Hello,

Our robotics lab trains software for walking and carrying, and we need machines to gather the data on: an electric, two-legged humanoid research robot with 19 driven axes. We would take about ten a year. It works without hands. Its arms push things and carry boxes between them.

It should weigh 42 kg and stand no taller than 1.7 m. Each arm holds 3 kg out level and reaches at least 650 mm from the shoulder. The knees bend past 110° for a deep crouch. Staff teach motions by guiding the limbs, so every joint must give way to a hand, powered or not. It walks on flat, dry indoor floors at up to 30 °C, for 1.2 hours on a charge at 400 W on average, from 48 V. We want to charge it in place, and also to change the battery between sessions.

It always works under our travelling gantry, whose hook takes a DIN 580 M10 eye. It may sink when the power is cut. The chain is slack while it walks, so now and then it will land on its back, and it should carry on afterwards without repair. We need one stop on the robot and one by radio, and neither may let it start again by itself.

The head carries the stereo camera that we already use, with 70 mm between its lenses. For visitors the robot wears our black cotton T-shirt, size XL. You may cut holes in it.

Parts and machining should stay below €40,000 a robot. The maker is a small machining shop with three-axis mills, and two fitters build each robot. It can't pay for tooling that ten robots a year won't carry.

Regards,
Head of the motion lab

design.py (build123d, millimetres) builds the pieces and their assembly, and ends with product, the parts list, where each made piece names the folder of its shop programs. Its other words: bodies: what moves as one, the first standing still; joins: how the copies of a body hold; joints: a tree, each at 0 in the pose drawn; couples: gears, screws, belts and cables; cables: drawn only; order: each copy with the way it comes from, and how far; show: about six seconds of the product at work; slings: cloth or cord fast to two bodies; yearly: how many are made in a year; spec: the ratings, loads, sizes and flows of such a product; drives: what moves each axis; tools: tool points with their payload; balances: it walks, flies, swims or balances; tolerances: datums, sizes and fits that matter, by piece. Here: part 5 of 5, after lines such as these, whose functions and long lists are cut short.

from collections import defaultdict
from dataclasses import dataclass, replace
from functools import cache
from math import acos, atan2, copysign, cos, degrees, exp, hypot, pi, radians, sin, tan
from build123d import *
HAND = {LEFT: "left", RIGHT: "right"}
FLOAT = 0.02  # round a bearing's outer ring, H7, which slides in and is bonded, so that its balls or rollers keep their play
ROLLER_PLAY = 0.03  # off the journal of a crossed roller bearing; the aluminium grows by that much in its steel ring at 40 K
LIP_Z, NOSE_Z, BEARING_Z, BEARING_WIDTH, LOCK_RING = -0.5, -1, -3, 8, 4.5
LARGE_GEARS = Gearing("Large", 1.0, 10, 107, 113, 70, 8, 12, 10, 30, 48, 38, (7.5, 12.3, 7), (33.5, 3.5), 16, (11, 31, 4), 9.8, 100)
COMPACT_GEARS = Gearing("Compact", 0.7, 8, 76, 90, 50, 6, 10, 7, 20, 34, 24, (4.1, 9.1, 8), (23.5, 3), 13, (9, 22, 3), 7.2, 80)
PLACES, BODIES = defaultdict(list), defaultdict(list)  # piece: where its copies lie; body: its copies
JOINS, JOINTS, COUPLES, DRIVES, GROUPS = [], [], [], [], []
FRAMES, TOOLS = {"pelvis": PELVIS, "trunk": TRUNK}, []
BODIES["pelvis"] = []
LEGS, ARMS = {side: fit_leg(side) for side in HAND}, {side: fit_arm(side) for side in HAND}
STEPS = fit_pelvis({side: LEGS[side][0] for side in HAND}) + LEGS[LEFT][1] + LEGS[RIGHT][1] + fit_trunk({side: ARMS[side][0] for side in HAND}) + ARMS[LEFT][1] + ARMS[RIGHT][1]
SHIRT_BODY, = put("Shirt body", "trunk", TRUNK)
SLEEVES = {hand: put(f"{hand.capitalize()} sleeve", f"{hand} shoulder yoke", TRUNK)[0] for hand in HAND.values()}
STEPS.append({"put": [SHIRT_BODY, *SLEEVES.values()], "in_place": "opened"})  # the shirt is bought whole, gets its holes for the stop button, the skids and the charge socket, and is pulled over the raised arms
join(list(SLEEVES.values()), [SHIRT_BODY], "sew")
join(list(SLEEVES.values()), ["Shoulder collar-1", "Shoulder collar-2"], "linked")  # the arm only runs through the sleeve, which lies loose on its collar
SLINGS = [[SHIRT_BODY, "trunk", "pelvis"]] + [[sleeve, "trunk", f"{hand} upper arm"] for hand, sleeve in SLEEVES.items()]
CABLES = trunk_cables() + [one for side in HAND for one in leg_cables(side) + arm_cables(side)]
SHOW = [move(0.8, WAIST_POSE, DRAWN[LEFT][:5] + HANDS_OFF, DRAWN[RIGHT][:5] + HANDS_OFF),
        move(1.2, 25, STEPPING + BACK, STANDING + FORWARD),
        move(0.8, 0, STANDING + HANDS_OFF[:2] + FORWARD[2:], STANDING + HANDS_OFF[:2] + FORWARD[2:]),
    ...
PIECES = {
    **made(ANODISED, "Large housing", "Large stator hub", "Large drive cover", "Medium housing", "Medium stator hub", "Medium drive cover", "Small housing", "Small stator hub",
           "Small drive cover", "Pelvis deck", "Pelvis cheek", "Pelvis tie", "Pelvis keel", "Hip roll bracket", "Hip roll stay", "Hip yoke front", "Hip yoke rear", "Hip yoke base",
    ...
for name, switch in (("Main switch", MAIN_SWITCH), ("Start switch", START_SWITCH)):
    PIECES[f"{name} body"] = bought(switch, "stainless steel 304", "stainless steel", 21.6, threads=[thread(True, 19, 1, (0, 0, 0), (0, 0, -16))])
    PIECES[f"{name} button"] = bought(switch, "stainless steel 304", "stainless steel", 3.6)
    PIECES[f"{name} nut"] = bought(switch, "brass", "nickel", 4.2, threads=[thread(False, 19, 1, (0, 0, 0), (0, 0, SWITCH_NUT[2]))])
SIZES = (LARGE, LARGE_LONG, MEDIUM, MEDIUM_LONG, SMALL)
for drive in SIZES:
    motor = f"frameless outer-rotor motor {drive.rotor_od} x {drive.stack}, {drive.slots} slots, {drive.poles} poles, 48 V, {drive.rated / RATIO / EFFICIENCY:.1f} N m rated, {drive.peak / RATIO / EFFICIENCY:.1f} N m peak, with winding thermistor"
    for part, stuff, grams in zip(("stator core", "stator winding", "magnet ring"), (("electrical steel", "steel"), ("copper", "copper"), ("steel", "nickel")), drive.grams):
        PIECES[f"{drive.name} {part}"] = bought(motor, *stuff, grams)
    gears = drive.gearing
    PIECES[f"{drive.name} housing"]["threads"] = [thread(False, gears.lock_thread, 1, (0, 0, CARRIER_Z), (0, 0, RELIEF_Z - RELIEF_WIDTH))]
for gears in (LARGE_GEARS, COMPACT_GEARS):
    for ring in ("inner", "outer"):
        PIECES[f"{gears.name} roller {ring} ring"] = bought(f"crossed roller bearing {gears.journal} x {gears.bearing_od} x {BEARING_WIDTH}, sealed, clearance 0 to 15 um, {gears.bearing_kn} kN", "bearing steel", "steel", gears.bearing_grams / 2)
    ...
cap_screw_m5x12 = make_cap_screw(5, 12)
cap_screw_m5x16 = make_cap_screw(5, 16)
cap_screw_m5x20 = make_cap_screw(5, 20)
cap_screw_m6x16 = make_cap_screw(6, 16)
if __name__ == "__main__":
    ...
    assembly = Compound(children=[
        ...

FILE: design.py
        *[place * cap_screw_m5x12 for place in PLACES["Cap screw M5x12"]],  # Cap screw M5x12
        *[place * cap_screw_m5x16 for place in PLACES["Cap screw M5x16"]],  # Cap screw M5x16
        *[place * cap_screw_m5x20 for place in PLACES["Cap screw M5x20"]],  # Cap screw M5x20
        *[place * cap_screw_m6x16 for place in PLACES["Cap screw M6x16"]],  # Cap screw M6x16
    ])

product = {
    "name": "Humanoid research robot with 19 axes",
    "yearly": 10,
    "pieces": PIECES,
    "bodies": dict(BODIES),
    "joins": JOINS,  # besides these, all screws, the lock rings and the eye's nut get medium thread locker, and the clamp rings and pressed bearing rings retaining compound
    # Teeth, needles and thrust washers get NLGI 2 lithium gear grease before the motor closes the gear room: 6 g in a large stage, 3 g in a compact one
    "joints": JOINTS,
    "couples": COUPLES,
    "drives": DRIVES,
    "tools": TOOLS,
    "balances": True,
    "slings": SLINGS,  # the shirt is fast to nothing: it lies on trunk, pelvis and arms, and slides and folds as they move
    # Rails:
    #   48 V, 60 A: battery (BMS, 60 A fuse), 12 AWG pair with keyed plugs to the power board; it slides out to the right behind its gate.
    #     The socket on the back charges it in place, from a 54.6 V 2 A charger through a diode and the 5 A fuse.
    #   48 V drive bus, 40 A: through the contactor; the computer keeps the sum of the drives under 30 A. The contactor's 48 V coil and the fusible precharge resistor lie behind
    #     the stop button, the radio stop and a relay that holds itself. Either stop, a lost link or the main switch drops the relay, cuts all drives and tells the computer, which also
    #     disables each driver. Only the start switch picks the relay up again, and only while the contactor's mirror contact proves it open.
    #     From 58 V a chopper on the bus puts the braking energy into the brake resistor, 1 kW at most, whether contactor and BMS are closed or not.
    #     Each leg, 20 A fuse, 2.5 mm2 to the hip and 1.5 mm2 on: hip pitch, hip roll, hip yaw, knee, ankle; the left leg's cable also feeds the waist.
    #     Each arm, 15 A fuse, 1 mm2: shoulder pitch, shoulder roll, arm yaw, elbow. One four-core silicone cable (power pair, CAN pair) runs from plug to plug.
    #     In each module the driver board feeds the three phases, at peak torque with 64 A (large), 30 A (medium) or 46 A (small), and reads the rotor's code disc,
    #     the output's magnet and the thermistors of bridge and winding, by which it limits the time above rated torque. There are no brakes.
    #   12 V, 10 A: converter, behind the main switch and the 5 A fuse ahead of the contactor; feeds the radio stop and the computer, which has one CAN bus a limb and drives both fans.
    #   5 V, 2 A: the computer's USB; feeds and reads the stereo camera with its lamp, and the inertial sensor.
    "cables": CABLES,  # each is drawn as one jacket, without the leads that split off at its ends to the board's CAN plugs and the switches' tabs
    # The holes for the planets' pins and the elbows' dowels are reamed through both pieces of a pair, though each piece is programmed alone
    "tolerances": {**{f"{drive.name} housing": {"features": [{"at": [(drive.gearing.bearing_od + FLOAT) / 2, 0, BEARING_Z - BEARING_WIDTH / 2], "size": "JS7"}]} for drive in SIZES},
                   **{f"{gears.name} carrier": {"features": [{"at": [(gears.journal - ROLLER_PLAY) / 2, 0, BEARING_Z - BEARING_WIDTH / 2], "size": "JS6"}]} for gears in (LARGE_GEARS, COMPACT_GEARS)},
                   "together": [[f"{gears.name} carrier", f"{gears.name} carrier plate"] for gears in (LARGE_GEARS, COMPACT_GEARS)] +
                               [["Forearm root", f"{hand.capitalize()} elbow inner disc"] for hand in HAND.values()]},
    "order": GROUPS + STEPS,
    "show": SHOW,
    "spec": {"grams": 42000, "volts": 48, "watts": 400, "run_hours": 1.2},
}
